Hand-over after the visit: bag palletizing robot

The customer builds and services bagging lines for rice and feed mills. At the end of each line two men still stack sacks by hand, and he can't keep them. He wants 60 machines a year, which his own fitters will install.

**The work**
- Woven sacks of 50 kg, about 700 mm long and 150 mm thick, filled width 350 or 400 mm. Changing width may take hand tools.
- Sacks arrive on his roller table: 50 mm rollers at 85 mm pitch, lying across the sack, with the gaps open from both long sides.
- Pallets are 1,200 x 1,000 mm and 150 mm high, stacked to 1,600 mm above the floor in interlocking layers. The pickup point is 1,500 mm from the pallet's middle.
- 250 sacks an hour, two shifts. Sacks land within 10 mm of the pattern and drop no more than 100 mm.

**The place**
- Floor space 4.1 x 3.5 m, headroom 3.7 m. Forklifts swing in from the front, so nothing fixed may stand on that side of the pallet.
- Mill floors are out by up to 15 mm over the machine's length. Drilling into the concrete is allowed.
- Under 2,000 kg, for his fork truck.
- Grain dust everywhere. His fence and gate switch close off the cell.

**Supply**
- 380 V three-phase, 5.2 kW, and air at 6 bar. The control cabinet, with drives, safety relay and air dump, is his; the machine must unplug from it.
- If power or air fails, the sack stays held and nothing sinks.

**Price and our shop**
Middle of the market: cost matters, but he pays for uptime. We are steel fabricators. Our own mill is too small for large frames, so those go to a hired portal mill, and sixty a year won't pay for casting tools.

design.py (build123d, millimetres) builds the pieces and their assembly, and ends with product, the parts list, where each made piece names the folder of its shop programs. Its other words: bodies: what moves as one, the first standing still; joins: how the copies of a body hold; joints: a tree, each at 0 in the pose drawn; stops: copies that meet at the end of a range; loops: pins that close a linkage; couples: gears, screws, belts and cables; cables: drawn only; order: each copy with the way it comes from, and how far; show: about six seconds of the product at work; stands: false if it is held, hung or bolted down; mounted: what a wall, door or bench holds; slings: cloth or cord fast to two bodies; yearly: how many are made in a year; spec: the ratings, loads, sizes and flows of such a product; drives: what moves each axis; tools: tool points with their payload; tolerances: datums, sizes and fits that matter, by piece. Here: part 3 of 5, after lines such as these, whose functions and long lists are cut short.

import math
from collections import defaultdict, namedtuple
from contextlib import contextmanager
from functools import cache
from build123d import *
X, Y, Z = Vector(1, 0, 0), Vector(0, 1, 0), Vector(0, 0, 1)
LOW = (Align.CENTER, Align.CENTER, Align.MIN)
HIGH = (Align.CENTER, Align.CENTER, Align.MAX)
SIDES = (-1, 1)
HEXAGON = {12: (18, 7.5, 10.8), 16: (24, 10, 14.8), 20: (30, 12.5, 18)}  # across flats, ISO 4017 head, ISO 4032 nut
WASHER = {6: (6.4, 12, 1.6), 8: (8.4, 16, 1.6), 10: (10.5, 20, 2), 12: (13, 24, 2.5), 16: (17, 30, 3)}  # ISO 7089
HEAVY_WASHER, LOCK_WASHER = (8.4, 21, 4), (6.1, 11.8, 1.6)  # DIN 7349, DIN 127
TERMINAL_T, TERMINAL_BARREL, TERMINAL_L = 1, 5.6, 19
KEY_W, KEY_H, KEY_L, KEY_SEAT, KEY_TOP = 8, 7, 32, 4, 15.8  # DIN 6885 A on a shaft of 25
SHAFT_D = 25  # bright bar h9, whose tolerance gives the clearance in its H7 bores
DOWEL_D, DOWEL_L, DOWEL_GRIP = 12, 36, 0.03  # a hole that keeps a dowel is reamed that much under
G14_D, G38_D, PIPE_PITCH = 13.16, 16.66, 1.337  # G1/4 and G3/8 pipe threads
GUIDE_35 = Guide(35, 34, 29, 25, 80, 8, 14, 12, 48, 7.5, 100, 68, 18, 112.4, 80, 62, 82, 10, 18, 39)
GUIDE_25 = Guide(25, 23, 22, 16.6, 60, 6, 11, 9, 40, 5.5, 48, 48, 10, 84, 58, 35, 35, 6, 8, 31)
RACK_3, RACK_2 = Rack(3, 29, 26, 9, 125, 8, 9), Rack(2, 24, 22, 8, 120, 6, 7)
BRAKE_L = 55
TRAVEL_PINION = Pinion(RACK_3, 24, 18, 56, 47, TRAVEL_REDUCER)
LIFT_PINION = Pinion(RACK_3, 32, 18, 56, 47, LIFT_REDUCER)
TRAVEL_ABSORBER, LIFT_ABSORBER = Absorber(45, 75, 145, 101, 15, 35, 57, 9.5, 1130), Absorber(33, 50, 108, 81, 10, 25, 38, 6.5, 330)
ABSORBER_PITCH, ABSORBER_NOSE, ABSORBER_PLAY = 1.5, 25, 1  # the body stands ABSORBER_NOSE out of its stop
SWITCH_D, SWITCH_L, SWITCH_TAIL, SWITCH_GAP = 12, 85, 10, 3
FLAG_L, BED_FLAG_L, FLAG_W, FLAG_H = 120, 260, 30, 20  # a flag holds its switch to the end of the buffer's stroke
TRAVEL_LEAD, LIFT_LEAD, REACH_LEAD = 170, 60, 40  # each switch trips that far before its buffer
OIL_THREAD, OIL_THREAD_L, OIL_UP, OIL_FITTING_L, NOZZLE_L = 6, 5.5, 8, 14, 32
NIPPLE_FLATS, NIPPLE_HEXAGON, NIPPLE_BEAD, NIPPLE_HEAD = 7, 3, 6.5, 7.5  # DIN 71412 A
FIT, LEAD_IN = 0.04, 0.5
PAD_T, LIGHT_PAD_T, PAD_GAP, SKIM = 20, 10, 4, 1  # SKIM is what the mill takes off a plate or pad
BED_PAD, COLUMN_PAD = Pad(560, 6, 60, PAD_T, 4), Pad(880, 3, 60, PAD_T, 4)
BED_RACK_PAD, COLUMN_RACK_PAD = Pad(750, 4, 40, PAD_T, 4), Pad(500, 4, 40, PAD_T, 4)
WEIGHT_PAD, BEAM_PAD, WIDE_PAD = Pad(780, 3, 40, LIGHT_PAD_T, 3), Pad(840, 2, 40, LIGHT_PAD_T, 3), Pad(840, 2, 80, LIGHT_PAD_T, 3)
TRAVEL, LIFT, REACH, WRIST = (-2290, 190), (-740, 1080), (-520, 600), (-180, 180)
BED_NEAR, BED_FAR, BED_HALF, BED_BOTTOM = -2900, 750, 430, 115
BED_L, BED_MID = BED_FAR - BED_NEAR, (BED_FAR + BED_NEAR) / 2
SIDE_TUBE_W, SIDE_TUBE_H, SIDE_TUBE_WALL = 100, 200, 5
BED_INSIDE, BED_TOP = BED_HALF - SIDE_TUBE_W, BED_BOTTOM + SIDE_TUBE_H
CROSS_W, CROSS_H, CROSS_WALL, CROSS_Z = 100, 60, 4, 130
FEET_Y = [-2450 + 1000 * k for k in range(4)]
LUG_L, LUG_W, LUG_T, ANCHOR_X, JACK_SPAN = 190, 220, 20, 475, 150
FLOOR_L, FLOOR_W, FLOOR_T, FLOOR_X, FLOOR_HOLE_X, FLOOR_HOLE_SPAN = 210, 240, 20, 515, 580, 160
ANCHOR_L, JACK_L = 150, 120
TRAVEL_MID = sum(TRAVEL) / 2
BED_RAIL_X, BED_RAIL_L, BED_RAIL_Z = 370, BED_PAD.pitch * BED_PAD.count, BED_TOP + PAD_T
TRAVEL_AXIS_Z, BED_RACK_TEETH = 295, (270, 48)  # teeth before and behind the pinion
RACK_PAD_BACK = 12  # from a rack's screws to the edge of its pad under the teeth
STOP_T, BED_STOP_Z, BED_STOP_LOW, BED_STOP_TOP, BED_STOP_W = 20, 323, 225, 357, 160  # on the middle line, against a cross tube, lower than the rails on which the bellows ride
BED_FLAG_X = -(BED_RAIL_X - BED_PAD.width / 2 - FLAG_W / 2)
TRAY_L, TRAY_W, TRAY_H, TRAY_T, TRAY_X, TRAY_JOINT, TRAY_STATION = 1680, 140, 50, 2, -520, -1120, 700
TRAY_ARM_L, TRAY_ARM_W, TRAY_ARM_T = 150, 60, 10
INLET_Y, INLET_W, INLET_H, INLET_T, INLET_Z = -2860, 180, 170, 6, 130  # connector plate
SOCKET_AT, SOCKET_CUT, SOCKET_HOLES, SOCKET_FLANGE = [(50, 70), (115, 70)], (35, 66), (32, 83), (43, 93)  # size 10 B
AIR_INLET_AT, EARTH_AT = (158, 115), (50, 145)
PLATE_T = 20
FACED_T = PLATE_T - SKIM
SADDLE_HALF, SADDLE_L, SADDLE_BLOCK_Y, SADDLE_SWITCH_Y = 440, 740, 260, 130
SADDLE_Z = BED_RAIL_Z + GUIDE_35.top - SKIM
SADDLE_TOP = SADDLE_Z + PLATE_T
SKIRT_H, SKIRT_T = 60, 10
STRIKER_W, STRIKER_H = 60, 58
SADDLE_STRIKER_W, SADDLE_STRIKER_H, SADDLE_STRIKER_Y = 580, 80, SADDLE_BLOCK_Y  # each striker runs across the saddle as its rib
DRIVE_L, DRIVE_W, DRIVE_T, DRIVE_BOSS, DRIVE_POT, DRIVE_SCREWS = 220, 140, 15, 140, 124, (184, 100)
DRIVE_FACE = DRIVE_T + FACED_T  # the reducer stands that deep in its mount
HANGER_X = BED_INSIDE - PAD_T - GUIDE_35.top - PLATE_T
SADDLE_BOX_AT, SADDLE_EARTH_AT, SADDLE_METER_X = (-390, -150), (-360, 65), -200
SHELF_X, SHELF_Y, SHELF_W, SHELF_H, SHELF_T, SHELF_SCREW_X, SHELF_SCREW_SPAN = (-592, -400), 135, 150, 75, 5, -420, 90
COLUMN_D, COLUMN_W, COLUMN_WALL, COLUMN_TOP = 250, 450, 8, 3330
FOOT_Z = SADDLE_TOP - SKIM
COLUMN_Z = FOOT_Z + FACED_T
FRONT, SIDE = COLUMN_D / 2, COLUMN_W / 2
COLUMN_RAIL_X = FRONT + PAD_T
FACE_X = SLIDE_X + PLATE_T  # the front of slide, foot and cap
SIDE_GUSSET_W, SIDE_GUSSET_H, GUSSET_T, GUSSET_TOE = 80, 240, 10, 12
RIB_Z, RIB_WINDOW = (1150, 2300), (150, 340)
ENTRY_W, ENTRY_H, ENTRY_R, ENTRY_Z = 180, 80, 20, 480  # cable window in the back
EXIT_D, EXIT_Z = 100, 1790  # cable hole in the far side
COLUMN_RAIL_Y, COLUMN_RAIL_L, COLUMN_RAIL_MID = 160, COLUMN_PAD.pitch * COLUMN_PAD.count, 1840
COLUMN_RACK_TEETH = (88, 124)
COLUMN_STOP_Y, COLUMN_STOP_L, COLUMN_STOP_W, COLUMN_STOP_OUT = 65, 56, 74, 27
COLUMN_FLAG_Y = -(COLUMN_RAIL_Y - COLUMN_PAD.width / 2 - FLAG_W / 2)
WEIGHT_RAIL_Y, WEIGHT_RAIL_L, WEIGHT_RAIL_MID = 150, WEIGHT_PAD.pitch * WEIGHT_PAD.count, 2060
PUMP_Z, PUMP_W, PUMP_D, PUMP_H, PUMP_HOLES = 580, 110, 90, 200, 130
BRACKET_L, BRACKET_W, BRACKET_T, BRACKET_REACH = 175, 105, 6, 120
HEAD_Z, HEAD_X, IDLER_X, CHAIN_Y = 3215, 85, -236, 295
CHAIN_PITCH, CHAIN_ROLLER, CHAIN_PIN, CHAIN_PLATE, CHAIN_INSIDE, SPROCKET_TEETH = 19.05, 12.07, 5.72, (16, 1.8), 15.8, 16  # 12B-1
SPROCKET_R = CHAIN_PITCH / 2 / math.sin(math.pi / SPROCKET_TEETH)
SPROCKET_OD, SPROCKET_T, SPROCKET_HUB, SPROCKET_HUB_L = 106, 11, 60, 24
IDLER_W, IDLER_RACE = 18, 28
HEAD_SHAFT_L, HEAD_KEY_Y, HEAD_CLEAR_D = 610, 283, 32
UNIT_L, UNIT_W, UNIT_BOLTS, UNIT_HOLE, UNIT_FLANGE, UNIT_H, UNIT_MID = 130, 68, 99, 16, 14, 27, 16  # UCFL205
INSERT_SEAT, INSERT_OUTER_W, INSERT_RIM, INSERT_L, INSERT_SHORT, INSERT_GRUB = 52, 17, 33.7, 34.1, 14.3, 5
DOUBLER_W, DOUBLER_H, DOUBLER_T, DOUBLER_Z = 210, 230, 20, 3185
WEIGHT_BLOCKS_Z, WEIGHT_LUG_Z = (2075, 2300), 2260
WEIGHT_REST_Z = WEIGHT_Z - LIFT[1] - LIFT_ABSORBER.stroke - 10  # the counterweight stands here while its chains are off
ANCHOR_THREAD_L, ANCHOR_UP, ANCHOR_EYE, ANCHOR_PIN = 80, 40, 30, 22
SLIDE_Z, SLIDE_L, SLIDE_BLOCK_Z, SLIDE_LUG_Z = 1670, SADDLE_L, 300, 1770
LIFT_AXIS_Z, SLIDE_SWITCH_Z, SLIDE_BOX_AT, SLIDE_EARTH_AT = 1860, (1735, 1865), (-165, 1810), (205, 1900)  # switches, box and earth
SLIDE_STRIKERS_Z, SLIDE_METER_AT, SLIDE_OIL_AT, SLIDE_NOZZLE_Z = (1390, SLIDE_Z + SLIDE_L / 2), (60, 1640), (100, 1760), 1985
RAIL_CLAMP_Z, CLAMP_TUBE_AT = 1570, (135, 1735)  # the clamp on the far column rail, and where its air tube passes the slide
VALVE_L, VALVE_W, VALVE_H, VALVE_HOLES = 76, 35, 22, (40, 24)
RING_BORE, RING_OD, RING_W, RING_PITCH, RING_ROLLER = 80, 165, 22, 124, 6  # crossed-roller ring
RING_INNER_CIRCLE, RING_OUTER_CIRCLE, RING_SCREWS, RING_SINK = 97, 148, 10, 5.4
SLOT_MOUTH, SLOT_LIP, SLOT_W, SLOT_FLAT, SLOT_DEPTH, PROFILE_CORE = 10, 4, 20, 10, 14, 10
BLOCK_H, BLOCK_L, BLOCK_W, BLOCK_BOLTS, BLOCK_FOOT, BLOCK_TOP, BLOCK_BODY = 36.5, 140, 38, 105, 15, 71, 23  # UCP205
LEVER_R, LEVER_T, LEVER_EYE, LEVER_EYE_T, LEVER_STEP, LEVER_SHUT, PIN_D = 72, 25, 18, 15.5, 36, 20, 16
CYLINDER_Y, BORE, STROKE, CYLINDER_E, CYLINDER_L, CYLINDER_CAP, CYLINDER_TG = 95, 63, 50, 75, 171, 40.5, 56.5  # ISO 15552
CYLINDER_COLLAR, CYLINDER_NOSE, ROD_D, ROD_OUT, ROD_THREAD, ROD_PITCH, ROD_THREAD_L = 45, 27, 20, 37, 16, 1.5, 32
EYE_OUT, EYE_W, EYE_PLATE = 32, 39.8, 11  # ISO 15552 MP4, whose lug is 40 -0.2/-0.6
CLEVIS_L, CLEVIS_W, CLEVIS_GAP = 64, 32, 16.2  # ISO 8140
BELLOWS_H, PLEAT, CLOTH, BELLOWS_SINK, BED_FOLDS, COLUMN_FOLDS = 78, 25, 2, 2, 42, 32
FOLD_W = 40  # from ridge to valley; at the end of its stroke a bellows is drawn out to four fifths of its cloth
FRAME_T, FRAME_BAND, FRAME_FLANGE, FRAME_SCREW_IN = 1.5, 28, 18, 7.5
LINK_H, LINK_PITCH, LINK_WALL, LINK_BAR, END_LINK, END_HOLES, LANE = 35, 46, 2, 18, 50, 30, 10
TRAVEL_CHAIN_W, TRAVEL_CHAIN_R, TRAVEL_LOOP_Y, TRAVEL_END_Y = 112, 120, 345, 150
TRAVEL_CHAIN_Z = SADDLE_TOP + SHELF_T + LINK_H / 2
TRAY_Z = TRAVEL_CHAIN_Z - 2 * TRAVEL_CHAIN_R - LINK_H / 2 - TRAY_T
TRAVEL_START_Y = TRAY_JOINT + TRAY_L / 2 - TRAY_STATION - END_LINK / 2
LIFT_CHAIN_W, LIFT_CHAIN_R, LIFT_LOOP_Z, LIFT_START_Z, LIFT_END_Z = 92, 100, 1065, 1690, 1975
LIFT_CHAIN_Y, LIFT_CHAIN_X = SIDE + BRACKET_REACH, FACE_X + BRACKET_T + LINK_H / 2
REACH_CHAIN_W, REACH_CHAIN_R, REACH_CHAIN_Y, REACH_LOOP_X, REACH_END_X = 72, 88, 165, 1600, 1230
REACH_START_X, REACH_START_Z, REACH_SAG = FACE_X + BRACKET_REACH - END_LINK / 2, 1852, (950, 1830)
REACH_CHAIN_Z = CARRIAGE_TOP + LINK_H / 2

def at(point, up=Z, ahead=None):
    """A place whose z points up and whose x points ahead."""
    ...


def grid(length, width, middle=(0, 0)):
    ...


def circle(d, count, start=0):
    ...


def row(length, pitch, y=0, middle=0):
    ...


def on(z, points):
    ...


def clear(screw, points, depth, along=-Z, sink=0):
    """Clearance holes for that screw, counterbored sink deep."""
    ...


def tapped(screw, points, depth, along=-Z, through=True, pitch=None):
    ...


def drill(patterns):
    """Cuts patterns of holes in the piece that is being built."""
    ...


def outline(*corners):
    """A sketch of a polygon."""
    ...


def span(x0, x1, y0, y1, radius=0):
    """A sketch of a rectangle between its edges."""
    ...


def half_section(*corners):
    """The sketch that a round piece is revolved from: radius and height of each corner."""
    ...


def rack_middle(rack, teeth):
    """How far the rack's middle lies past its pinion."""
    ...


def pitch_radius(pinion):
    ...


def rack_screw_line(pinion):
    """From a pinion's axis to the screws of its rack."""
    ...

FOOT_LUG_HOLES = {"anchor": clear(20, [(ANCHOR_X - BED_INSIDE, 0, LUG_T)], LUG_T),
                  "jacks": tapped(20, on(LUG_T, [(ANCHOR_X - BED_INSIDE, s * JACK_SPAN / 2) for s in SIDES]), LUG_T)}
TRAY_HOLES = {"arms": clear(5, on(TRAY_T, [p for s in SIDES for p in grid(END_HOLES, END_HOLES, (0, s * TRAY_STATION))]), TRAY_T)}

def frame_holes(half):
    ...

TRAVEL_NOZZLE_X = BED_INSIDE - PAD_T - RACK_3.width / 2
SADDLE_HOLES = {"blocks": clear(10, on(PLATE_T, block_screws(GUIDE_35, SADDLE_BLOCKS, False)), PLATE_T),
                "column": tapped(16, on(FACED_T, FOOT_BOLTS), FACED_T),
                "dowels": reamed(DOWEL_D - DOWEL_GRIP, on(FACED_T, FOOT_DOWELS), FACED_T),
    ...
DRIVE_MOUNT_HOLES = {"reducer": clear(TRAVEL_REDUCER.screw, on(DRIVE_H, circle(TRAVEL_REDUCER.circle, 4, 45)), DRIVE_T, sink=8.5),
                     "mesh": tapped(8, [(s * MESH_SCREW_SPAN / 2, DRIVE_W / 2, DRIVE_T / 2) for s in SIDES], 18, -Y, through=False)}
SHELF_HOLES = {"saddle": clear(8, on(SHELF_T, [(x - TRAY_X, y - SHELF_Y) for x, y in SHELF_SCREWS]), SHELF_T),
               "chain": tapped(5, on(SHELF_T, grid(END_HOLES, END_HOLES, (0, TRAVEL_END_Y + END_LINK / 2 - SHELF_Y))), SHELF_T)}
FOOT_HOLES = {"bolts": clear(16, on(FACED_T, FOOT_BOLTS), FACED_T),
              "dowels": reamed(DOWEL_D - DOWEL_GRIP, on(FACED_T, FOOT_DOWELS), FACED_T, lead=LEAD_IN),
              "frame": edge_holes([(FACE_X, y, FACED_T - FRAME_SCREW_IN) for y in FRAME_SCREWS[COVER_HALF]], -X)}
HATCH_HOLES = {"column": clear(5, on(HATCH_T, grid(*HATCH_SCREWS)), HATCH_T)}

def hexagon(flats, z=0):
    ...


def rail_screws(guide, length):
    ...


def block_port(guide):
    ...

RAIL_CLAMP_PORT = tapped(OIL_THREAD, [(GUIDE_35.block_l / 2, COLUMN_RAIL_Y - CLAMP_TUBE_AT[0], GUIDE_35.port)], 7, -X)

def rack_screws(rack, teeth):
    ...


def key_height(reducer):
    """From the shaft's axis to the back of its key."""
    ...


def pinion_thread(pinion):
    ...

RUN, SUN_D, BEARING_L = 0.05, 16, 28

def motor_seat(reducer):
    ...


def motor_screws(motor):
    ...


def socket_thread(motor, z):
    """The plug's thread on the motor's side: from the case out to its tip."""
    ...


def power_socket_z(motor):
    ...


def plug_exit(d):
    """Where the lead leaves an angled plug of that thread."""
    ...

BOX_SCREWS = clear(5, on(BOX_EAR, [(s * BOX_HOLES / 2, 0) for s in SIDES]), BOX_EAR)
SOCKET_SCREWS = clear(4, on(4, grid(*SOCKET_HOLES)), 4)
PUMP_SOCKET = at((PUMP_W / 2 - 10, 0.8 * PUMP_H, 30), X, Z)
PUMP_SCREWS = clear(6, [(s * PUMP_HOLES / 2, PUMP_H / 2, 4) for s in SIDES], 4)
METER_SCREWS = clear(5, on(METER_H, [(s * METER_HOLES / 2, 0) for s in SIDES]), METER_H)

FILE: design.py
@cache
def make_oil_nozzle():
    with BuildPart() as nozzle:
        Cylinder(OIL_THREAD / 2, OIL_THREAD_L, align=HIGH)
        extrude(hexagon(10), 2 * OIL_UP)
        Cylinder(2, NOZZLE_L, align=LOW)
        with Locations(at((0, 0, OIL_UP), X)):
            Cylinder(3.8, OIL_FITTING_L, align=LOW)
    return nozzle.part


@cache
def make_grease_nipple():
    with BuildPart() as nipple:
        Cylinder(OIL_THREAD / 2, OIL_THREAD_L, align=HIGH)
        chamfer(nipple.edges().group_by(Axis.Z)[0], 0.6)
        extrude(Rot(0, 0, 30) * hexagon(NIPPLE_FLATS), NIPPLE_HEXAGON)
        revolve(Pos(0, 0, NIPPLE_HEXAGON) * half_section((0, 0), (3, 0), (2.45, 1.4), (2.45, 2.8), (NIPPLE_BEAD / 2, 3.8), (NIPPLE_BEAD / 2, 4.9), (1.6, NIPPLE_HEAD), (0, NIPPLE_HEAD)), Axis.Z)
        with Locations((0, 0, NIPPLE_HEXAGON + NIPPLE_HEAD)):
            Cylinder(1, 1, mode=Mode.SUBTRACT)
            with Locations((0, 0, -0.9)):
                Sphere(0.9)  # the ball that closes it
        with Locations((0, 0, NIPPLE_HEXAGON)):
            Cylinder(1.25, OIL_THREAD_L + NIPPLE_HEXAGON, align=HIGH, mode=Mode.SUBTRACT)
    return nipple.part


def sprocket_teeth():
    with BuildSketch(mode=Mode.PRIVATE) as teeth:
        Circle(SPROCKET_OD / 2)
        with PolarLocations(SPROCKET_R + CHAIN_ROLLER / 2, SPROCKET_TEETH):
            SlotCenterToCenter(CHAIN_ROLLER, CHAIN_ROLLER + 0.2, mode=Mode.SUBTRACT)
    return teeth.sketch


SPROCKET_THREAD = tapped(6, [(SPROCKET_HUB / 2, 0, CHAIN_Y - HEAD_KEY_Y)], (SPROCKET_HUB - SHAFT_D) / 2, -X)


@cache
def make_head_sprocket():
    length = SPROCKET_T + SPROCKET_HUB_L
    with BuildPart() as sprocket:
        extrude(sprocket_teeth(), SPROCKET_T / 2, both=True)
        Cylinder(SPROCKET_HUB / 2, length - SPROCKET_T / 2, align=LOW)
        Hole(SHAFT_D / 2)
        with Locations((0, 0, -SPROCKET_T / 2)):
            Box(KEY_TOP, KEY_W, length, align=(Align.MIN, Align.CENTER, Align.MIN), mode=Mode.SUBTRACT)
        drill({"set screw": SPROCKET_THREAD})
    return sprocket.part


@cache
def make_idler_wheel():
    with BuildPart() as wheel:
        extrude(sprocket_teeth(), SPROCKET_T / 2, both=True)
        Hole(IDLER_RACE / 2 + RUN)
        Cylinder(IDLER_RACE / 2 + 3 + RUN, 6 + 2 * RUN, mode=Mode.SUBTRACT)
    return wheel.part


@cache
def make_idler_race():
    with BuildPart() as race:
        Cylinder(IDLER_RACE / 2, IDLER_W)
        Cylinder(IDLER_RACE / 2 + 3, 6)  # the row of balls is one ridge
        Hole(8.1)
    return race.part


@cache
def make_chain_anchor():
    with BuildPart() as anchor:
        Cylinder(6, ANCHOR_THREAD_L, align=HIGH)
        Box(16, SPROCKET_T, ANCHOR_EYE, align=LOW)
        with Locations(at((0, 0, ANCHOR_PIN), Y)):  # for the connecting link
            Cylinder(2.9, SPROCKET_T, mode=Mode.SUBTRACT)
    return anchor.part


@cache
def make_connecting_link():
    """The end of a roller chain, about the pin that lies in its anchor."""
    height, t = CHAIN_PLATE
    with BuildPart() as link:
        with BuildSketch(*[Plane.XZ.offset(y) for y in (CHAIN_INSIDE / 2, -CHAIN_INSIDE / 2 - t)]):
            SlotCenterPoint((0, CHAIN_PITCH / 2), (0, 0), height)
        extrude(amount=t)
        with Locations(*[at((0, 0, z), Y) for z in (0, CHAIN_PITCH)]):
            Cylinder(CHAIN_PIN / 2, CHAIN_INSIDE + 2 * t + 3)
        with Locations(at((0, 0, CHAIN_PITCH), Y)):
            Cylinder(CHAIN_ROLLER / 2, CHAIN_INSIDE)
    return link.part


def insert_seat(place):
    """Cuts the ball seat of a size 205 insert, whose axis is the z of that place."""
    with Locations(place):
        Sphere(INSERT_SEAT / 2 + RUN, mode=Mode.SUBTRACT)


@cache
def make_insert_outer():
    with BuildPart() as ring:
        Sphere(INSERT_SEAT / 2)
        Cylinder(INSERT_SEAT, INSERT_OUTER_W, mode=Mode.INTERSECT)
        Hole(INSERT_RIM / 2 + RUN)
        Cylinder(INSERT_RIM / 2 + 3 + RUN, 7 + 2 * RUN, mode=Mode.SUBTRACT)
    return ring.part


INSERT_THREAD = tapped(6, [(INSERT_RIM / 2, 0, INSERT_L - INSERT_SHORT - INSERT_GRUB)], INSERT_RIM / 2 - SHAFT_D / 2 + 1, -X)


@cache
def make_insert_inner():
    with BuildPart() as ring:
        with Locations((0, 0, -INSERT_SHORT)):
            Cylinder(INSERT_RIM / 2, INSERT_L, align=LOW)
        Cylinder(INSERT_RIM / 2 + 3, 7)  # the row of balls is one ridge
        Hole(SHAFT_D / 2)
        drill({"grub screw": INSERT_THREAD})
    return ring.part


@cache
def make_flange_housing():
    ear = (UNIT_L - UNIT_BOLTS) / 2
    with BuildPart() as housing:
        with BuildSketch():
            Circle(UNIT_W / 2)
            with Locations(*[(s * UNIT_BOLTS / 2, 0) for s in SIDES]):
                Circle(ear)
            sine = (UNIT_W / 2 - ear) / (UNIT_BOLTS / 2)
            cosine = math.sqrt(1 - sine ** 2)
            for s in SIDES:
                flank = [(s * UNIT_W / 2 * sine, UNIT_W / 2 * cosine), (s * (UNIT_BOLTS / 2 + ear * sine), ear * cosine)]
                add(outline(*flank, *[(x, -y) for x, y in flank[::-1]]))
        extrude(amount=UNIT_FLANGE)
        with Locations((0, 0, UNIT_FLANGE)):
            Cone(UNIT_W / 2 - 2, UNIT_W / 2 - 3, UNIT_H - UNIT_FLANGE, align=LOW)
        insert_seat(Pos(0, 0, UNIT_MID))
        with Locations(*[(s * UNIT_BOLTS / 2, 0) for s in SIDES]):
            Hole(UNIT_HOLE / 2)
    return housing.part


@cache
def make_pillow_housing():
    hub = BLOCK_TOP - BLOCK_H
    with BuildPart() as housing:
        with BuildSketch():
            RectangleRounded(BLOCK_L, BLOCK_W, 0.3 * BLOCK_W)
            with Locations(*[(s * BLOCK_BOLTS / 2, 0) for s in SIDES]):
                SlotOverall(18, 13, mode=Mode.SUBTRACT)
        extrude(amount=BLOCK_FOOT)
        with BuildSketch(Plane.XZ):
            with Locations((0, BLOCK_H)):
                Circle(hub)
            add(outline((-1.1 * hub, BLOCK_FOOT / 2), (1.1 * hub, BLOCK_FOOT / 2), (hub, BLOCK_H), (-hub, BLOCK_H)))
        extrude(amount=BLOCK_BODY / 2, both=True)
        insert_seat(at((0, 0, BLOCK_H), Y))
    return housing.part


RING_OUTER_SCREWS = clear(5, on(0, circle(RING_OUTER_CIRCLE, RING_SCREWS)), RING_W, Z, RING_SINK)
RING_INNER_SCREWS = clear(5, on(RING_W, circle(RING_INNER_CIRCLE, RING_SCREWS)), RING_W, sink=RING_SINK)


def roller_ring(edge, play, screws):
    """One ring of the crossed-roller bearing; the rollers are a ridge on the inner ring."""
    r, middle = RING_PITCH / 2 + play, RING_W / 2
    with BuildPart() as ring:
        revolve(half_section((edge, 0), (r, 0), (r, middle - RING_ROLLER), (r + RING_ROLLER, middle), (r, middle + RING_ROLLER), (r, RING_W), (edge, RING_W)), Axis.Z)
        drill({"screws": screws})
    return ring.part


def make_wrist_outer_ring():
    return roller_ring((RING_OD - FIT / 2) / 2, RUN, RING_OUTER_SCREWS)


def make_wrist_inner_ring():
    return roller_ring(RING_BORE / 2, 0, RING_INNER_SCREWS)


VALVE_SCREWS = clear(5, on(VALVE_H, grid(*VALVE_HOLES)[::3]), VALVE_H)
VALVE_PORT_H, VALVE_PORTS, VALVE_COIL_L = VALVE_H + 22, (-9, 9), 40
VALVE_BRANCH = (32, 28, VALVE_H / 2)  # mouth of the throttled supply branch to the rail clamp
VALVE_SOCKETS = [at((s * (VALVE_L + VALVE_COIL_L) / 2, 0, VALVE_H + 8), Z, -Y) for s in SIDES]


def make_valve():
    with BuildPart() as valve:
        Box(VALVE_L, VALVE_W, VALVE_H, align=LOW)
        with Locations(*[(socket.position.X, 0) for socket in VALVE_SOCKETS]):  # one coil shuts, the other opens
            Box(VALVE_COIL_L, VALVE_H + 6, VALVE_H + 8, align=LOW)
        with Locations(*VALVE_SOCKETS):
            Cylinder(SWITCH_D / 2, 10, align=LOW)
        with Locations(*[(x, 0) for x in VALVE_PORTS]):  # push-in fittings of ports 2 and 4
            Cylinder(7, VALVE_PORT_H, align=LOW)
        with Locations(at((0, 0, VALVE_H / 2), Y)):  # the inlet
            Cylinder(7, VALVE_PORT_H - 6, align=LOW)
        with Locations(*[at((s * 20, 0, VALVE_H / 2), Y) for s in SIDES]):  # silencers
            Cylinder(6, VALVE_PORT_H - 12, align=LOW)
        with Locations(at(VALVE_BRANCH, -Y)):
            Cylinder(4, VALVE_BRANCH[1], align=LOW)
        drill({"screws": VALVE_SCREWS})
    return valve.part


@cache
def make_slot_nut():
    neck, wing = SLOT_MOUTH / 2 - 0.2, SLOT_W / 2 - 0.5
    half = [(neck, -0.6), (neck, -SLOT_LIP), (wing, -SLOT_LIP), (wing, 0.4 - SLOT_FLAT), (neck + 2, -SLOT_FLAT - 1.5)]
    with BuildPart() as nut:
        extrude(Plane.YZ * outline(*half, *[(-y, z) for y, z in half[::-1]]), 11, both=True)
        Hole(4)
    return nut.part


# The cylinder's front face lies on z = 0, its rod points to +z and its ports face +x.
PORTS_Z = (-CYLINDER_CAP / 2, CYLINDER_CAP / 2 - CYLINDER_L)
CYLINDER_THREADS = tapped(8, on(-CYLINDER_L, grid(CYLINDER_TG, CYLINDER_TG)), 16, Z)
CYLINDER_PORTS = tapped(G38_D, [(CYLINDER_E / 2, 0, z) for z in PORTS_Z], 10, -X, pitch=PIPE_PITCH)
REED_W, REED_H, REED_L = 5, 5, 26


@cache
def make_cylinder_body():
    with BuildPart() as body:
        for z in (0, CYLINDER_CAP - CYLINDER_L):
            extrude(Pos(0, 0, z) * span(-CYLINDER_E / 2, CYLINDER_E / 2, -CYLINDER_E / 2, CYLINDER_E / 2, 5), -CYLINDER_CAP)
        with BuildSketch(Plane.XY.offset(-CYLINDER_CAP)):
            RectangleRounded(CYLINDER_E - 3, CYLINDER_E - 3, 6)
            with PolarLocations(CYLINDER_E / 2 - 1.5, 4):  # sensor slots
                Rectangle(6, REED_W, mode=Mode.SUBTRACT)
            Circle(BORE / 2, mode=Mode.SUBTRACT)
        extrude(amount=2 * CYLINDER_CAP - CYLINDER_L)
        Cylinder(CYLINDER_COLLAR / 2, CYLINDER_NOSE, align=LOW)
        with Locations((0, 0, -CYLINDER_L)):
            Cylinder(CYLINDER_COLLAR / 2, 4, align=HIGH)
        with Locations((0, 0, CYLINDER_NOSE)):
            Cylinder(ROD_D / 2 + RUN, CYLINDER_NOSE + CYLINDER_CAP, align=HIGH, mode=Mode.SUBTRACT)
        drill({"eye": CYLINDER_THREADS, "ports": CYLINDER_PORTS})
    return body.part


@cache
def make_cylinder_rod():
    back = CYLINDER_CAP - CYLINDER_L
    front = -CYLINDER_CAP - STROKE
    with BuildPart() as rod:
        revolve(half_section((0, back), (BORE / 2 - RUN, back), (BORE / 2 - RUN, front), (ROD_D / 2, front), (ROD_D / 2, ROD_OUT),
                             (ROD_THREAD / 2, ROD_OUT), (ROD_THREAD / 2, ROD_OUT + ROD_THREAD_L), (0, ROD_OUT + ROD_THREAD_L)), Axis.Z)
    return rod.part


EYE_SCREWS = clear(8, on(-EYE_PLATE, grid(CYLINDER_TG, CYLINDER_TG)), EYE_PLATE, Z, 4.5)


@cache
def make_cylinder_eye():
    with BuildPart() as eye:
        extrude(span(-CYLINDER_E / 2, CYLINDER_E / 2, -CYLINDER_E / 2, CYLINDER_E / 2, 5), -EYE_PLATE)
        with BuildSketch(Plane.YZ):
            SlotCenterPoint((0, -(EYE_OUT + PIN_D) / 2), (0, -EYE_OUT), 2 * PIN_D)
            with Locations((0, -EYE_OUT)):
                Circle(PIN_D / 2, mode=Mode.SUBTRACT)
        extrude(amount=EYE_W / 2, both=True)
        Cylinder(CYLINDER_COLLAR / 2 + RUN, 4.5, align=HIGH, mode=Mode.SUBTRACT)
        drill({"screws": EYE_SCREWS})
    return eye.part


CLEVIS_THREAD = tapped(ROD_THREAD, [(0, 0, 0)], CLEVIS_L / 2, Z, pitch=ROD_PITCH)


@cache
def make_rod_clevis():
    with BuildPart() as clevis:
        Cylinder(13, 24, align=LOW)
        with BuildSketch(Plane.YZ):
            add(span(-CLEVIS_W / 2, CLEVIS_W / 2, 22, CLEVIS_L + 19, 5))
            with Locations((0, CLEVIS_L)):
                Circle(PIN_D / 2, mode=Mode.SUBTRACT)
        extrude(amount=CLEVIS_W / 2, both=True)
        with Locations((0, 0, CLEVIS_L / 2)):
            Box(CLEVIS_GAP, CLEVIS_W, CLEVIS_L, align=LOW, mode=Mode.SUBTRACT)
        drill({"rod": CLEVIS_THREAD})
    return clevis.part


CLIP_GROOVE, CLIP_D, CLIP_T, PIN_PLAY = 12, 23, 1.3, 0.2


@cache
def make_pin(grip):
    r, groove = (PIN_D - 0.06) / 2, -grip - PIN_PLAY
    with BuildPart() as pin:
        revolve(half_section((0, 3), (r + 3, 3), (r + 3, 0), (r, 0), (r, groove), (CLIP_GROOVE / 2, groove), (CLIP_GROOVE / 2, groove - CLIP_T - 0.05),
                             (r, groove - CLIP_T - 0.05), (r, groove - 4), (r - LEAD_IN, groove - 4.5), (0, groove - 4.5)), Axis.Z)
    return pin.part


@cache
def make_clip():
    with BuildPart() as clip:
        with BuildSketch():
            Circle(CLIP_D / 2)
            Circle(CLIP_GROOVE / 2, mode=Mode.SUBTRACT)
            Rectangle(CLIP_D, 0.88 * CLIP_GROOVE, align=(Align.MIN, Align.CENTER), mode=Mode.SUBTRACT)
        extrude(amount=CLIP_T)
    return clip.part


# Banjo fittings on the cylinders' ports: where their arms for tube 8 point, and their pilot arm for tube 4.
BANJO_H, BANJO_UP, BANJO_ARM, PILOT_UP, PILOT_ARM = 45, 34, 26, 16, 20
AHEAD, UP, BACK, DOWN = 0, 90, 180, 270
BANJOS = {"Twin check valve": ((UP, AHEAD), AHEAD), "Speed controller": ((DOWN,), BACK), "Check valve": ((AHEAD,), AHEAD), "Twin speed controller": ((AHEAD, DOWN), BACK)}


def banjo_arm(turn, height, length):
    """The mouth of an arm; its z points out."""
    return Rot(0, 0, turn) * at((length, 0, height), X)


def make_banjo(arms, pilot):
    with BuildPart() as banjo:
        Cylinder(G38_D / 2, 8, align=HIGH)
        extrude(hexagon(22), 6)
        Cylinder(10, BANJO_H - 3, align=LOW)
        Cylinder(4, BANJO_H, align=LOW)  # the throttle screw
        with Locations(*[banjo_arm(turn, BANJO_UP, BANJO_ARM) for turn in arms]):
            Cylinder(7, BANJO_ARM, align=HIGH)
        with Locations(banjo_arm(pilot, PILOT_UP, PILOT_ARM)):
            Cylinder(4.5, PILOT_ARM, align=HIGH)
    return banjo.part


@cache
def make_reed_switch():
    with BuildPart() as switch:
        Box(REED_H, REED_W, REED_L, align=(Align.MIN, Align.CENTER, Align.CENTER))
    return switch.part


def make_bellows(half, length, folds):
    """A pleated cover along z, between two frames; its top faces +x. The valleys keep clear of the rails, and the ridges rise as it closes."""
    ridge = PLEAT - math.sqrt(FOLD_W ** 2 - (length / folds / 2) ** 2)
    sections = []
    for k, inset in enumerate([0, *[PLEAT, ridge] * (folds - 1), PLEAT, 0]):
        top, side = -BELLOWS_SINK - inset, half - inset
        half_way = [(-BELLOWS_H, side - CLOTH), (-BELLOWS_H, side), (top, side), (top, -side), (-BELLOWS_H, -side), (-BELLOWS_H, CLOTH - side), (top - CLOTH, CLOTH - side), (top - CLOTH, side - CLOTH)]
        sections.append(Pos(0, 0, length * k / (2 * folds)) * outline(*half_way))
    with BuildPart() as bellows:
        loft(sections, ruled=True, clean=False)
    return bellows.part


def chain_line(corners, loop, radius, end):
    """The middle line of a cable chain: through the corners to the loop, round it to the left and back to the end."""
    with BuildLine(mode=Mode.PRIVATE) as line:
        Polyline(*corners, (loop, 0))
        ThreePointArc((loop, 0), (loop + radius, radius), (loop, 2 * radius))
        Line((loop, 2 * radius), (end, 2 * radius))
    return line.wire()


def make_cable_chain(line, width, plates):
    """Side links and cross bars along the line; plates: on which side each end link has its screw plate."""
    inner = line.length - 2 * END_LINK
    count = round(inner / LINK_PITCH)

    def station(distance):
        way = line.tangent_at(distance / line.length)
        return Pos(line.position_at(distance / line.length)) * Rot(0, 0, math.degrees(math.atan2(way.Y, way.X)))

    links = [station(END_LINK + (k + 0.5) * inner / count) for k in range(count)]
    knuckles = [station(END_LINK + k * inner / count) for k in range(count + 1)]
    ends = [station(END_LINK / 2), station(line.length - END_LINK / 2)]
    high, long = LINK_H / 2 - 1, 0.38 * LINK_PITCH
    edge = [(ends[0], -END_LINK / 2, LINK_H / 2), (ends[0], END_LINK / 2 - 4, LINK_H / 2), (knuckles[0], 0, 0.7 * high)]
    for link, knuckle in zip(links, knuckles[1:]):
        edge += [(link, -long, high), (link, long, high), (knuckle, 0, 0.7 * high)]
    edge += [(ends[1], 4 - END_LINK / 2, LINK_H / 2), (ends[1], END_LINK / 2, LINK_H / 2)]
    band = outline(*[(place * Pos(x, s * y)).position for s in SIDES for place, x, y in edge[::-s]])
    bars = [link * Pos(0, s * (high - LINK_WALL / 2 - 0.5)) * span(-LINK_BAR / 2, LINK_BAR / 2, -LINK_WALL / 2, LINK_WALL / 2) for link in links for s in SIDES]
    bars += [end * Pos(0, side * (LINK_H - LINK_WALL) / 2) * span(4 - END_LINK / 2, END_LINK / 2 - 4, -LINK_WALL / 2, LINK_WALL / 2) for end, side in zip(ends, plates)]
    with BuildPart() as chain:
        for z in (-width / 2, width / 2 - LINK_WALL):
            extrude(Pos(0, 0, z) * band, LINK_WALL)
        extrude([Pos(0, 0, LINK_WALL - width / 2) * bar.face() for bar in bars], width - 2 * LINK_WALL)
        drill({k: holes for k, holes in enumerate(chain_screws(line, plates))})
    return chain.part


def chain_screws(line, plates):
    patterns = []
    for distance, side in zip((END_LINK / 2, line.length - END_LINK / 2), plates):
        middle, way = line.position_at(distance / line.length), line.tangent_at(distance / line.length)
        down = Z.cross(way) * side
        patterns.append(clear(5, [middle + way * a + Z * b + down * (LINK_H / 2 - LINK_WALL) for a, b in grid(END_HOLES, END_HOLES)], LINK_WALL, down))
    return patterns


REACH_TOP_Z = REACH_CHAIN_Z + 2 * REACH_CHAIN_R
REACH_RUN = [(REACH_START_X, REACH_START_Z), (FACE_X + BRACKET_L + END_LINK, REACH_START_Z), REACH_SAG, (REACH_LOOP_X - 2 * END_LINK, REACH_TOP_Z)]
TRAVEL_CHAIN = chain_line([(TRAVEL_START_Y, 0)], TRAVEL_LOOP_Y, TRAVEL_CHAIN_R, TRAVEL_END_Y), TRAVEL_CHAIN_W, (-1, 1)

LIFT_CHAIN = chain_line([(-LIFT_START_Z, 0)], -LIFT_LOOP_Z, LIFT_CHAIN_R, -LIFT_END_Z), LIFT_CHAIN_W, (1, 1)
REACH_CHAIN = chain_line([(x, REACH_TOP_Z - z) for x, z in REACH_RUN], REACH_LOOP_X, REACH_CHAIN_R, REACH_END_X), REACH_CHAIN_W, (1, -1)


# ================================================================ where each copy stands, what it moves with, and when it goes in

PLACES, BODIES, JOINS, STEPS, STANDARD, JOINTS, COUPLES, STOPS, LOOPS, SLINGS = defaultdict(list), defaultdict(list), [], [[]], {}, [], [], [], [], []
CLEAR = 150  # a piece is free of its neighbours this far from its place
NORMS = {"Cap screw": "ISO4762", "Button screw": "ISO7380", "Hex bolt": "ISO4017", "Set screw": "ISO4026", "Rod": "ROD", "Nut": "ISO4032", "Thin nut": "ISO4035",
         "Washer": "ISO7089", "Dowel": "ISO2338", "Clip": "DIN6799"}
LOCKED = ("Button screw", "Set screw", "Cap screw M4x10", "Cap screw M6x12", "Cap screw M6x16", "Cap screw M8x20", "Hex bolt M16x55")  # short in their grip, or on what turns


def numbers(vector):
    return [round(value, 4) for value in Vector(vector)]


def standard(kind, size):
    name = f"{kind} {size}" + (" with thread lock" if kind in LOCKED or f"{kind} {size}" in LOCKED else "")
    STANDARD[name] = {"bought": f"{NORMS[kind]} {size}"}
    return name


def copies(name, body, places):
    names = [f"{name}-{len(PLACES[name]) + k + 1}" for k in range(len(places))]
    PLACES[name] += places
    BODIES[body] += names
    return names


def step(names, *moves):
    """The moves lead from the place outward."""
    way = {"path": [numbers(move) for move in moves]} if len(moves) > 1 else {"from": numbers(moves[0].normalized()), "travel": round(moves[0].length)}
    STEPS[-1].append({"put": names, **way})


def put(name, body, places, *moves, travel=CLEAR):
    """Without moves, each copy comes in along its own z."""
    names = copies(name, body, places)
    batches = defaultdict(list)
    for copy, place in zip(names, places):
        batches[() if moves else tuple(numbers(Plane(place).z_dir))].append(copy)
    for way, batch in batches.items():
        step(batch, *(moves or [Vector(way) * travel]))
    return names


def put_unit(parts, *moves):
    """The parts of one bought unit go in together."""
    names = [copies(name, body, [place])[0] for name, body, place in parts]
    step(names, *moves)
    return names


def weld(name, body, place, to, *moves):
    copy, = put(name, body, [place], *moves)
    JOINS.extend([copy, other, "weld"] for other in to)
    return copy


@contextmanager
def aside(name, *moves):
    """What is put in here is built on the bench, and then goes in as one."""
    STEPS.append([])
    yield
    steps = STEPS.pop()
    STEPS[-1].append({"group": name, "steps": steps})
    step([f"@{name}"], *moves)


def seats(places, holes):
    return [place * at(Vector(point) + holes.along * holes.sink, -holes.along) for place in places for point in holes.points]


def fasten(kind, length, body, places, holes, washer=None, deep=0):
    """Screws in those holes of the pieces at those places; deep: how far down a recess their heads lie."""
    heads = seats(places, holes)
    for batch in [[head] for head in heads] if kind == "Hex bolt" else [heads]:
        if washer:
            put("Heavy washer" if washer == HEAVY_WASHER else standard("Washer", f"M{holes.screw}"), body, batch, travel=length)
        put(standard(kind, f"M{holes.screw}x{length}"), body, [head * Pos(0, 0, washer[2] if washer else 0) for head in batch], travel=length + deep + 20)


def set_screws(length, body, places, holes, tip_depth):
    put(standard("Set screw", f"M{holes.screw}x{length}"), body, [seat * Pos(0, 0, length - tip_depth) for seat in seats(places, holes)], travel=length + 10)


def nuts(d, body, places):
    put(standard("Nut", f"M{d}"), body, places)


def dowels(d, length, body, places, holes, sunk, *keepers):
    """Dowels that are driven in until their heads lie that deep; they are tight in the keepers."""
    names = put(standard("Dowel", f"{d}x{length}"), body, [seat * Pos(0, 0, -length - sunk) for seat in seats(places, holes)], travel=length + 30)
    JOINS.extend([name, keeper, "press"] for name in names for keeper in keepers)


def weld_pads(name, body, pad, place, to):
    """A row of pads along the x of that place; their shoulders lie on its -y side."""
    return [weld(name, body, place * Pos(x, y), [to]) for x, y in row(pad.pitch * pad.count, pad.pitch)]


def joint(name, kind, on_body, moves, point, axis, limits=None):
    JOINTS.append({"name": name, "type": kind, "on": on_body, "moves": moves, "at": numbers(point), "axis": numbers(axis), **({"range": list(limits)} if limits else {})})


def guideway(name, guide, length, fixed, moving, rails, blocks, clamp=None):
    """Rails with their screws; the blocks are then run on from the rails' ends, their oil ports facing each other.
    A rail clamp goes onto the last rail between its blocks, that far from the rail's middle."""
    put(name, fixed, rails)
    fasten("Cap screw", 30 if guide is GUIDE_35 else 20, fixed, rails, rail_screws(guide, length))
    along, up, places = Plane(rails[0]).x_dir, Plane(rails[0]).z_dir, []
    for k, offset in enumerate(sorted(blocks)):
        places += [rail * Pos(offset, 0, 0) * Rot(0, 0, 180 * k) for rail in rails]
        put(f"Guide block {guide.size}", moving, places[-len(rails):], along * (length / 2 - offset + guide.block_l / 2 + 2), up * CLEAR)
        if clamp is not None and k == 0:
            put("Rail clamp", moving, [rails[-1] * Pos(clamp, 0, 0)], along * (length / 2 - clamp + guide.block_l / 2 + 2), up * CLEAR)
            put("Oil fitting", moving, seats(PLACES["Rail clamp"], RAIL_CLAMP_PORT), travel=20)  # the same fitting serves for air
    OIL_PORTS[moving] = seats(places, block_port(guide))
    put("Oil fitting" if guide is GUIDE_35 else "Grease nipple", moving, OIL_PORTS[moving], travel=20)


def fit_rack(name, rack, teeth, body, place):
    put(name, body, [place])
    fasten("Cap screw", 30 if rack is RACK_3 else 25, body, [place], rack_screws(rack, teeth))


def fit_buffer(body, place):
    return put_unit([("Buffer base", body, place), ("Buffer pad", body, place)], Plane(place).z_dir * 50)[1]


def fit_absorber(axis, absorber, body, stop):
    """Through its stop, whose z points at the striker, and clamped between two ring nuts."""
    name, front = f"{axis.capitalize()} absorber", stop * Pos(0, 0, STOP_T)
    with aside(f"{name} {len(PLACES[name]) + 1}".lower(), Plane(stop).z_dir * (absorber.body + 10)):
        copy, = put(name, body, [front * Pos(0, 0, ABSORBER_NOSE)])
        put(f"{name} nut", body, [front], travel=absorber.out + 30)
    put(f"{name} nut", body, [stop * Rot(180, 0, 0)], travel=absorber.body - ABSORBER_NOSE - STOP_T + 1)
    return copy


def stop_distance(absorber):
    """From the striker's face, as it touches, to the back of the stop."""
    return absorber.out + ABSORBER_NOSE + STOP_T


def fit_oiling(body, meter, nozzle):
    put("Oil distributor", body, [meter], travel=30)
    fasten("Cap screw", 25, body, [meter], METER_SCREWS)
    put("Oil nozzle", body, [nozzle], travel=30)
    METERS[body], NOZZLES[body] = meter, nozzle


def fit_switches(body, place, holes, down):
    """Limit switches in those holes, with their faces that far under the lock nuts."""
    tops = seats([place], holes)
    put("Limit switch", body, [top * Pos(0, 0, -down) for top in tops], travel=SWITCH_L)
    put(standard("Thin nut", f"M{SWITCH_D}x1"), body, tops, travel=50)
    return [top * Pos(0, 0, SWITCH_L - down) for top in tops]


def fit_box(body, place):
    put("Sensor box", body, [place])
    fasten("Button screw", 10, body, [place], BOX_SCREWS)
    return place


def fit_earth(body, place, wires):
    """An earth screw with a ring terminal for each wire; the first points along x, the second the other way."""
    put(standard("Washer", "M6"), body, [place], travel=30)
    terminals = [place * Pos(0, 0, WASHER[6][2] + k * TERMINAL_T) * Rot(0, 0, 180 * k) for k in range(wires)]
    for terminal in terminals:
        put("Earth ring terminal", body, [terminal], travel=30)
    top = terminals[-1] * Pos(0, 0, TERMINAL_T)
    put("Earth lock washer", body, [top], travel=30)
    put("Earth screw", body, [top * Pos(0, 0, LOCK_WASHER[2])], travel=30)
    EARTHS[body] = terminals


def fit_pinion(axis, pinion, place):
    copy, = put(f"{axis.capitalize()} pinion", f"{axis} pinion", [place], travel=pinion.reducer.shaft_l + 10)
    JOINS.append([copy, f"{axis.capitalize()} reducer output-1", "press"])
    set_screws(8, f"{axis} pinion", [place], pinion_thread(pinion), pinion.hub / 2 - key_height(pinion.reducer))


def fit_plug(d, body, socket, kind="Plug"):
    """Gives where the lead leaves it."""
    put(f"{kind} M{d}", body, [socket], travel=20)
    return (socket * Pos(plug_exit(d))).position


def fit_gearmotor(axis, reducer, body, place, turn, lead_way, brake=0):
    """Reducer and motor, joined on the bench; the motor's sockets are turned by that angle, and their plugs point that way."""
    motor, name, rotor = reducer.motor, axis.capitalize(), f"{axis} rotor"
    output, output_joint = ("gripper", axis) if axis == "wrist" else (f"{axis} pinion",) * 2
    seat = place * motor_seat(reducer) * Rot(0, 0, turn)
    back, way = seat * Pos(0, 0, -motor.length - brake), Plane(seat).z_dir
    parts = [("case", body, seat), ("stator", body, seat), ("rotor", rotor, seat), ("encoder", body, back)]
    if brake:
        parts.append(("brake", body, seat * Pos(0, 0, -motor.length)))
    with aside(f"{axis} gearmotor", Plane(place).z_dir * -(reducer.length + reducer.adapter + 50)):
        put_unit([(f"{name} reducer housing", body, place), (f"{name} reducer output", output, place), (f"{name} reducer input", rotor, seat)], Z * CLEAR)
        put_unit([(f"{name} motor {part}", *where) for part, *where in parts], way * -CLEAR)
        fasten("Cap screw", {8: 25, 6: 20, 5: 16}[motor.screw], body, [seat], motor_screws(motor), deep=motor.length + brake + motor.encoder_l)
    sockets = [seat * Pos(socket_thread(motor, power_socket_z(motor))[0]), back * Pos(socket_thread(motor, -motor.encoder_l / 2)[0])]
    PLUGS[axis] = [fit_plug(motor.plug, body, at(socket.position, Plane(seat).x_dir, lead_way), kind) for socket, kind in zip(sockets, ("Power plug", "Plug"))]
    joint(rotor, "hinge", body, rotor, seat.position, way)
    COUPLES.append({"follows": rotor, "drive": output_joint, "ratio": reducer.ratio, "between": [f"{name} reducer input-1", f"{name} reducer output-1"], "unit": True})


def rack_drive(axis, pinion, body, place, rack, way):
    """The pinion rolls on the rack as the body moves that way."""
    plane = Plane(place)
    joint(f"{axis} pinion", "hinge", body, f"{axis} pinion", (place * Pos(0, 0, pinion.start)).position, plane.z_dir)
    COUPLES.append({"follows": f"{axis} pinion", "drive": axis, "ratio": -math.degrees(way.dot(plane.y_dir) / pitch_radius(pinion)), "between": [f"{axis.capitalize()} pinion-1", f"{rack}-1"]})


def fit_bearing_unit(name, fixed, turning, housing, insert, *moves):
    put_unit([(f"{name} housing", fixed, housing), (f"{name} outer ring", fixed, insert), (f"{name} inner ring", turning, insert)], *moves)


def fit_keys(body, shaft, positions):
    put("Key", body, [shaft * Pos(x, 0, SHAFT_D / 2 - KEY_SEAT) for x in positions], travel=30)


def hang_chain(name, chain, place, first, second, *moves):
    copy, = put(name, first, [place], *moves)
    SLINGS.append([copy, first, second])


def screw_chain(chain, place, bodies, lengths):
    for body, length, holes in zip(bodies, lengths, chain_screws(chain[0], chain[2])):
        fasten("Button screw", length, body, [place], holes)


def fit_bellows(name, frame, half, bodies, start, end, out):
    """A bellows between two faces, bonded to a frame at each end."""
    way = (end - start).normalized()
    frames = [at(start + way * FRAME_T, way, out), at(end - way * FRAME_T, -way, out)]
    with aside(name.lower(), out * (BELLOWS_H + 7)):
        first, = put(frame, bodies[0], frames[:1])
        cloth, = put(name, bodies[0], [frames[0] * Pos(0, 0, FRAME_T)])
        second, = put(frame, bodies[1], frames[1:], way * CLEAR)
    JOINS.extend([cloth, other, "glue"] for other in (first, second))
    SLINGS.append([cloth, *bodies])
    for body, place in zip(bodies, frames):
        fasten("Button screw", 10, body, [place], frame_holes(half)["flange"])
    return half, (end - start).length - 4 * FRAME_T


KEY_BACK = SHAFT_D / 2 - KEY_SEAT + KEY_H
PLUGS, SWITCHES, BOXES, BELLOWS, EARTHS, OIL_PORTS, METERS, NOZZLES, ANCHORS = ({} for _ in range(9))
SWITCH_DOWN = FACED_T + GUIDE_35.top - SWITCH_GAP
INLET = at((-BED_HALF, INLET_Y, INLET_Z), Y, -X)
TRAYS_Y = [TRAY_JOINT + s * TRAY_L / 2 for s in SIDES]


def build_bed():
    feet = [(s, y) for s in SIDES for y in FEET_Y]
    lugs = [at((s * BED_INSIDE, y, BED_BOTTOM - LUG_T), Z, s * X) for s, y in feet]
    put("Floor plate", "bed", [at((s * FLOOR_X, y, 0), Z, s * X) for s, y in feet])
    put(standard("Rod", f"M20x{ANCHOR_L}"), "bed", [Pos(s * ANCHOR_X, y, ANCHOR_L + 1) for s, y in feet])
    nuts(20, "bed", [Pos(s * ANCHOR_X, y, BED_BOTTOM - LUG_T - HEXAGON[20][2]) for s, y in feet])
    rack = at((BED_INSIDE - PAD_T, rack_middle(RACK_3, BED_RACK_TEETH), TRAVEL_AXIS_Z - rack_screw_line(TRAVEL_PINION)), -X, -Y)
    stops = [at((0, end + s * (SADDLE_STRIKER_Y + stop_distance(TRAVEL_ABSORBER)), BED_STOP_Z), -s * Y, s * X) for s, end in zip(SIDES, TRAVEL)]
    with aside("bed frame", Z * CLEAR):
        tubes = dict(zip(SIDES, put("Side tube", "bed", [at((s * (BED_HALF - SIDE_TUBE_W / 2), BED_MID, BED_BOTTOM), Z, Y) for s in SIDES])))
        for y in FEET_Y:
            weld("Cross tube", "bed", Pos(0, y, CROSS_Z), tubes.values(), Z * SIDE_TUBE_H * 1.5)
        for s, y in zip(SIDES, (BED_NEAR, BED_FAR)):
            weld("End plate", "bed", at((0, y, BED_BOTTOM), s * Y, -s * X), tubes.values())
        for (s, _), lug in zip(feet, lugs):
            weld("Foot lug", "bed", lug, [tubes[s]], -Z * CLEAR)
        for s, stop in zip(SIDES, stops):
            cross = weld("Cross tube", "bed", Pos(0, stop.position.Y + s * CROSS_W / 2, BED_STOP_LOW), tubes.values(), Z * CLEAR)
            weld("Bed stop", "bed", stop, [cross])
        pads = {s: weld_pads("Bed rail pad", "bed", BED_PAD, at((s * BED_RAIL_X, TRAVEL_MID, BED_TOP), Z, s * Y), tubes[s]) for s in SIDES}
        weld_pads("Bed rack pad", "bed", BED_RACK_PAD, rack * Pos(0, RACK_PAD_BACK - BED_RACK_PAD.width / 2, -PAD_T), tubes[1])
        for s, end, pad in zip(SIDES, TRAVEL, (pads[-1][-1], pads[-1][0])):
            weld("Bed flag", "bed", at((BED_FLAG_X, end + s * (SADDLE_SWITCH_Y - TRAVEL_LEAD + BED_FLAG_L / 2), BED_TOP), Z, Y), [pad])
        for y in [middle + s * TRAY_STATION for middle in TRAYS_Y for s in SIDES]:
            weld("Tray arm", "bed", at((-BED_HALF - TRAY_ARM_L / 2, y, TRAY_Z - TRAY_ARM_T), Z, -X), [tubes[-1]], -X * CLEAR)
        weld("Connector plate", "bed", INLET, [tubes[-1]], -X * CLEAR)
    nuts(20, "bed", seats(lugs, FOOT_LUG_HOLES["anchor"]) + seats(lugs, FOOT_LUG_HOLES["jacks"]))
    put(standard("Hex bolt", f"M20x{JACK_L}"), "bed", [seat * Pos(0, 0, FLOOR_T + JACK_L - BED_BOTTOM) for seat in seats(lugs, FOOT_LUG_HOLES["jacks"])])
    guideway("Bed rail", GUIDE_35, BED_RAIL_L, "bed", "saddle", [at((s * BED_RAIL_X, TRAVEL_MID, BED_RAIL_Z), Z, Y) for s in SIDES], [s * SADDLE_BLOCK_Y - TRAVEL_MID for s in SIDES])
    fit_rack("Bed rack", RACK_3, BED_RACK_TEETH, "bed", rack)
    sockets = [INLET * at(point, -Z, X) for point in on(0, SOCKET_AT)]
    for name, socket in zip(("Power socket", "Signal socket"), sockets):
        put(name, "bed", [socket])
    fasten("Cap screw", 10, "bed", sockets, SOCKET_SCREWS)
    put("Air inlet", "bed", [INLET * at((*AIR_INLET_AT, 0), -Z)])
    fit_earth("bed", INLET * at((*EARTH_AT, INLET_T), Z, X), 2)
    trays = [Pos(TRAY_X, y, TRAY_Z) for y in TRAYS_Y]
    for tray in trays:
        put("Cable tray", "bed", [tray])
    free = [seat for seat in seats(trays, TRAY_HOLES["arms"]) if abs(seat.position.Y - TRAVEL_START_Y) > END_LINK]  # the chain's end shares the other four
    put(standard("Button screw", "M5x10"), "bed", free)
    return [fit_absorber("travel", TRAVEL_ABSORBER, "bed", stop) for stop in stops]


def fit_rack_drive(axis, pinion, body, place, lengthwise, lead_way):
    """Gearmotor and pinion are joined to their mount on the bench, and go in through the window as one."""
    way = Plane(place).z_dir
    mount = at(place.position - way * DRIVE_FACE, way, lengthwise)
    with aside(f"{axis} drive", way * -CLEAR):
        put("Drive mount", body, [mount])
        fit_gearmotor(axis, pinion.reducer, body, place, 90, lead_way, BRAKE_L)
        fasten("Cap screw", 20, body, [mount], DRIVE_MOUNT_HOLES["reducer"])
        fit_pinion(axis, pinion, place)
    fasten("Cap screw", 35, body, [mount], clear(10, on(0, grid(*DRIVE_SCREWS)), DRIVE_T, Z), WASHER[10])


def build_saddle(buffers):
    place, drive = Pos(0, 0, SADDLE_Z), at((HANGER_X + PLATE_T, 0, TRAVEL_AXIS_Z), X, -Z)
    joint("travel", "slide", "bed", "saddle", (0, 0, SADDLE_Z), Y, TRAVEL)
    rack_drive("travel", TRAVEL_PINION, "saddle", drive, "Bed rack", Y)
    with aside("saddle", Z * 2 * CLEAR):
        plate = put("Saddle plate", "saddle", [place])
        for s, end, buffer in zip(SIDES, TRAVEL, buffers):
            striker = weld("Saddle striker", "saddle", at((0, s * (SADDLE_STRIKER_Y - STOP_T), SADDLE_Z - SADDLE_STRIKER_H / 2), s * Y, X), plate, -Z * CLEAR)
            STOPS.append({"joint": "travel", "at": end, "between": [striker, buffer]})
            weld("Skirt", "saddle", at((s * (SADDLE_HALF - SKIRT_T / 2), 0, SADDLE_Z), -Z, Y), plate)
        weld("Drive hanger", "saddle", at((HANGER_X, 0, TRAVEL_AXIS_Z), X, Y), plate, -Z * CLEAR)
        fit_oiling("saddle", at((SADDLE_METER_X, 0, SADDLE_Z), -Z, -Y), at((TRAVEL_NOZZLE_X, 0, SADDLE_Z), -Z, Y))
        fit_rack_drive("travel", TRAVEL_PINION, "saddle", drive, Y, X)
        fasten("Cap screw", 40, "saddle", [place], SADDLE_HOLES["mesh"])
    fasten("Cap screw", 35, "saddle", [place], SADDLE_HOLES["blocks"])
    SWITCHES["saddle"] = fit_switches("saddle", place, SADDLE_HOLES["switches"], SWITCH_DOWN)
    BOXES["saddle"] = fit_box("saddle", at((*SADDLE_BOX_AT, SADDLE_TOP), Z, Y))
    fit_earth("saddle", at((*SADDLE_EARTH_AT, SADDLE_TOP), Z, -X), 2)
    chain, shelf = at((TRAY_X, 0, TRAVEL_CHAIN_Z - 2 * TRAVEL_CHAIN_R), X, Y), Pos(TRAY_X, SHELF_Y, SADDLE_TOP)
    hang_chain("Travel cable chain", TRAVEL_CHAIN, chain, "bed", "saddle", Z * 2 * CLEAR)
    put("Chain shelf", "saddle", [shelf], -X * 2 * CLEAR)
    fasten("Cap screw", 20, "saddle", [shelf], SHELF_HOLES["saddle"])
    screw_chain(TRAVEL_CHAIN, chain, ("bed", "saddle"), (12, 8))


PUMP = at((-FRONT, 0, PUMP_Z), -X, -Y)


def build_column():
    foot, inner = Pos(0, 0, FOOT_Z), SIDE - COLUMN_WALL
    rack = at((COLUMN_RAIL_X, -rack_screw_line(LIFT_PINION), LIFT_AXIS_Z + rack_middle(RACK_3, COLUMN_RACK_TEETH)), X, -Z)
    stops = [at((FRONT + COLUMN_STOP_OUT, COLUMN_STOP_Y, z + end + s * stop_distance(LIFT_ABSORBER)), -s * Z, X) for s, end, z in zip(SIDES, LIFT, SLIDE_STRIKERS_Z)]
    with aside("column", Z * CLEAR):
        base, = put("Column foot", "saddle", [foot])
        near = weld("Column near side", "saddle", at((0, -inner, COLUMN_Z), -Y, X), [base])
        back = weld("Column back", "saddle", at((COLUMN_WALL - FRONT, 0, COLUMN_Z), -X, -Y), [base, near])
        ribs = [weld("Column rib", "saddle", Pos(0, 0, z), [near, back], Y * COLUMN_W) for z in RIB_Z]
        front = weld("Column front", "saddle", at((FRONT - COLUMN_WALL, 0, COLUMN_Z), X, Y), [base, near, *ribs])
        far = weld("Column far side", "saddle", at((0, SIDE, COLUMN_Z), -Y, X), [base, back, front], Y * CLEAR)
        for s, side in zip(SIDES, (near, far)):
            weld("Head doubler", "saddle", at((0, s * inner + (1 - s) * DOUBLER_T / 2, DOUBLER_Z), -Y, X), [side], Z * 2 * CLEAR)
            weld("Column gusset", "saddle", at((-s * GUSSET_T / 2, s * SIDE, COLUMN_Z), s * X, s * Y), [base, side], s * Y * CLEAR)
            weld_pads("Column rail pad", "saddle", COLUMN_PAD, at((FRONT, s * COLUMN_RAIL_Y, COLUMN_RAIL_MID), X, s * Z), front)
            weld_pads("Weight rail pad", "saddle", WEIGHT_PAD, at((-FRONT, s * WEIGHT_RAIL_Y, WEIGHT_RAIL_MID), -X, -s * Z), back)
            weld("Striker", "saddle", Pos(-FRONT - STRIKER_H / 2, s * WEIGHT_RAIL_Y, WEIGHT_REST_Z - STOP_T), [back], -X * CLEAR)
        weld("Column cap", "saddle", Pos(0, 0, COLUMN_TOP), [near, far, back, front])
        weld_pads("Column rack pad", "saddle", COLUMN_RACK_PAD, rack * Pos(0, RACK_PAD_BACK - COLUMN_RACK_PAD.width / 2, -PAD_T), front)
        for s, end, stop, switch in zip(SIDES, LIFT, stops, SLIDE_SWITCH_Z):
            weld("Column stop", "saddle", stop, [front], X * CLEAR)
            weld("Switch flag", "saddle", at((FRONT, COLUMN_FLAG_Y, switch + end + s * (FLAG_L / 2 - LIFT_LEAD)), X, Z), [front])
        weld("Chain bracket", "saddle", at((LIFT_CHAIN_X - 2 * LIFT_CHAIN_R + LINK_H / 2, SIDE, LIFT_START_Z - END_LINK / 2), X, Y), [far], Y * CLEAR)
    dowels(DOWEL_D, DOWEL_L, "saddle", [foot], FOOT_HOLES["dowels"], 1, "Saddle plate-1", base)
    fasten("Hex bolt", 40, "saddle", [foot], FOOT_HOLES["bolts"], WASHER[16])
    guideway("Column rail", GUIDE_35, COLUMN_RAIL_L, "saddle", "slide", [at((COLUMN_RAIL_X, s * COLUMN_RAIL_Y, COLUMN_RAIL_MID), X, Z) for s in SIDES],
             [SLIDE_Z + s * SLIDE_BLOCK_Z - COLUMN_RAIL_MID for s in SIDES], RAIL_CLAMP_Z - COLUMN_RAIL_MID)
    guideway("Weight rail", GUIDE_25, WEIGHT_RAIL_L, "saddle", "counterweight", [at((-FRONT - LIGHT_PAD_T, s * WEIGHT_RAIL_Y, WEIGHT_RAIL_MID), -X, Z) for s in SIDES],
             [z - WEIGHT_RAIL_MID for z in WEIGHT_BLOCKS_Z])
    fit_rack("Column rack", RACK_3, COLUMN_RACK_TEETH, "saddle", rack)
    put("Oil pump", "saddle", [PUMP])
    fasten("Cap screw", 12, "saddle", [PUMP], PUMP_SCREWS)
    PLUGS["pump"] = fit_plug(SWITCH_D, "saddle", PUMP * PUMP_SOCKET)
    put("Entry grommet", "saddle", [at((-FRONT, 0, ENTRY_Z), -X, Y)], travel=30)
    put("Exit grommet", "saddle", [at((0, SIDE, EXIT_Z), Y, X)], travel=30)
    hatch = at((-FRONT, 0, EXIT_Z), -X, -Y)
    put("Hatch cover", "saddle", [hatch])
    fasten("Button screw", 10, "saddle", [hatch], HATCH_HOLES["column"])
    return [fit_absorber("lift", LIFT_ABSORBER, "saddle", stop) for stop in stops]
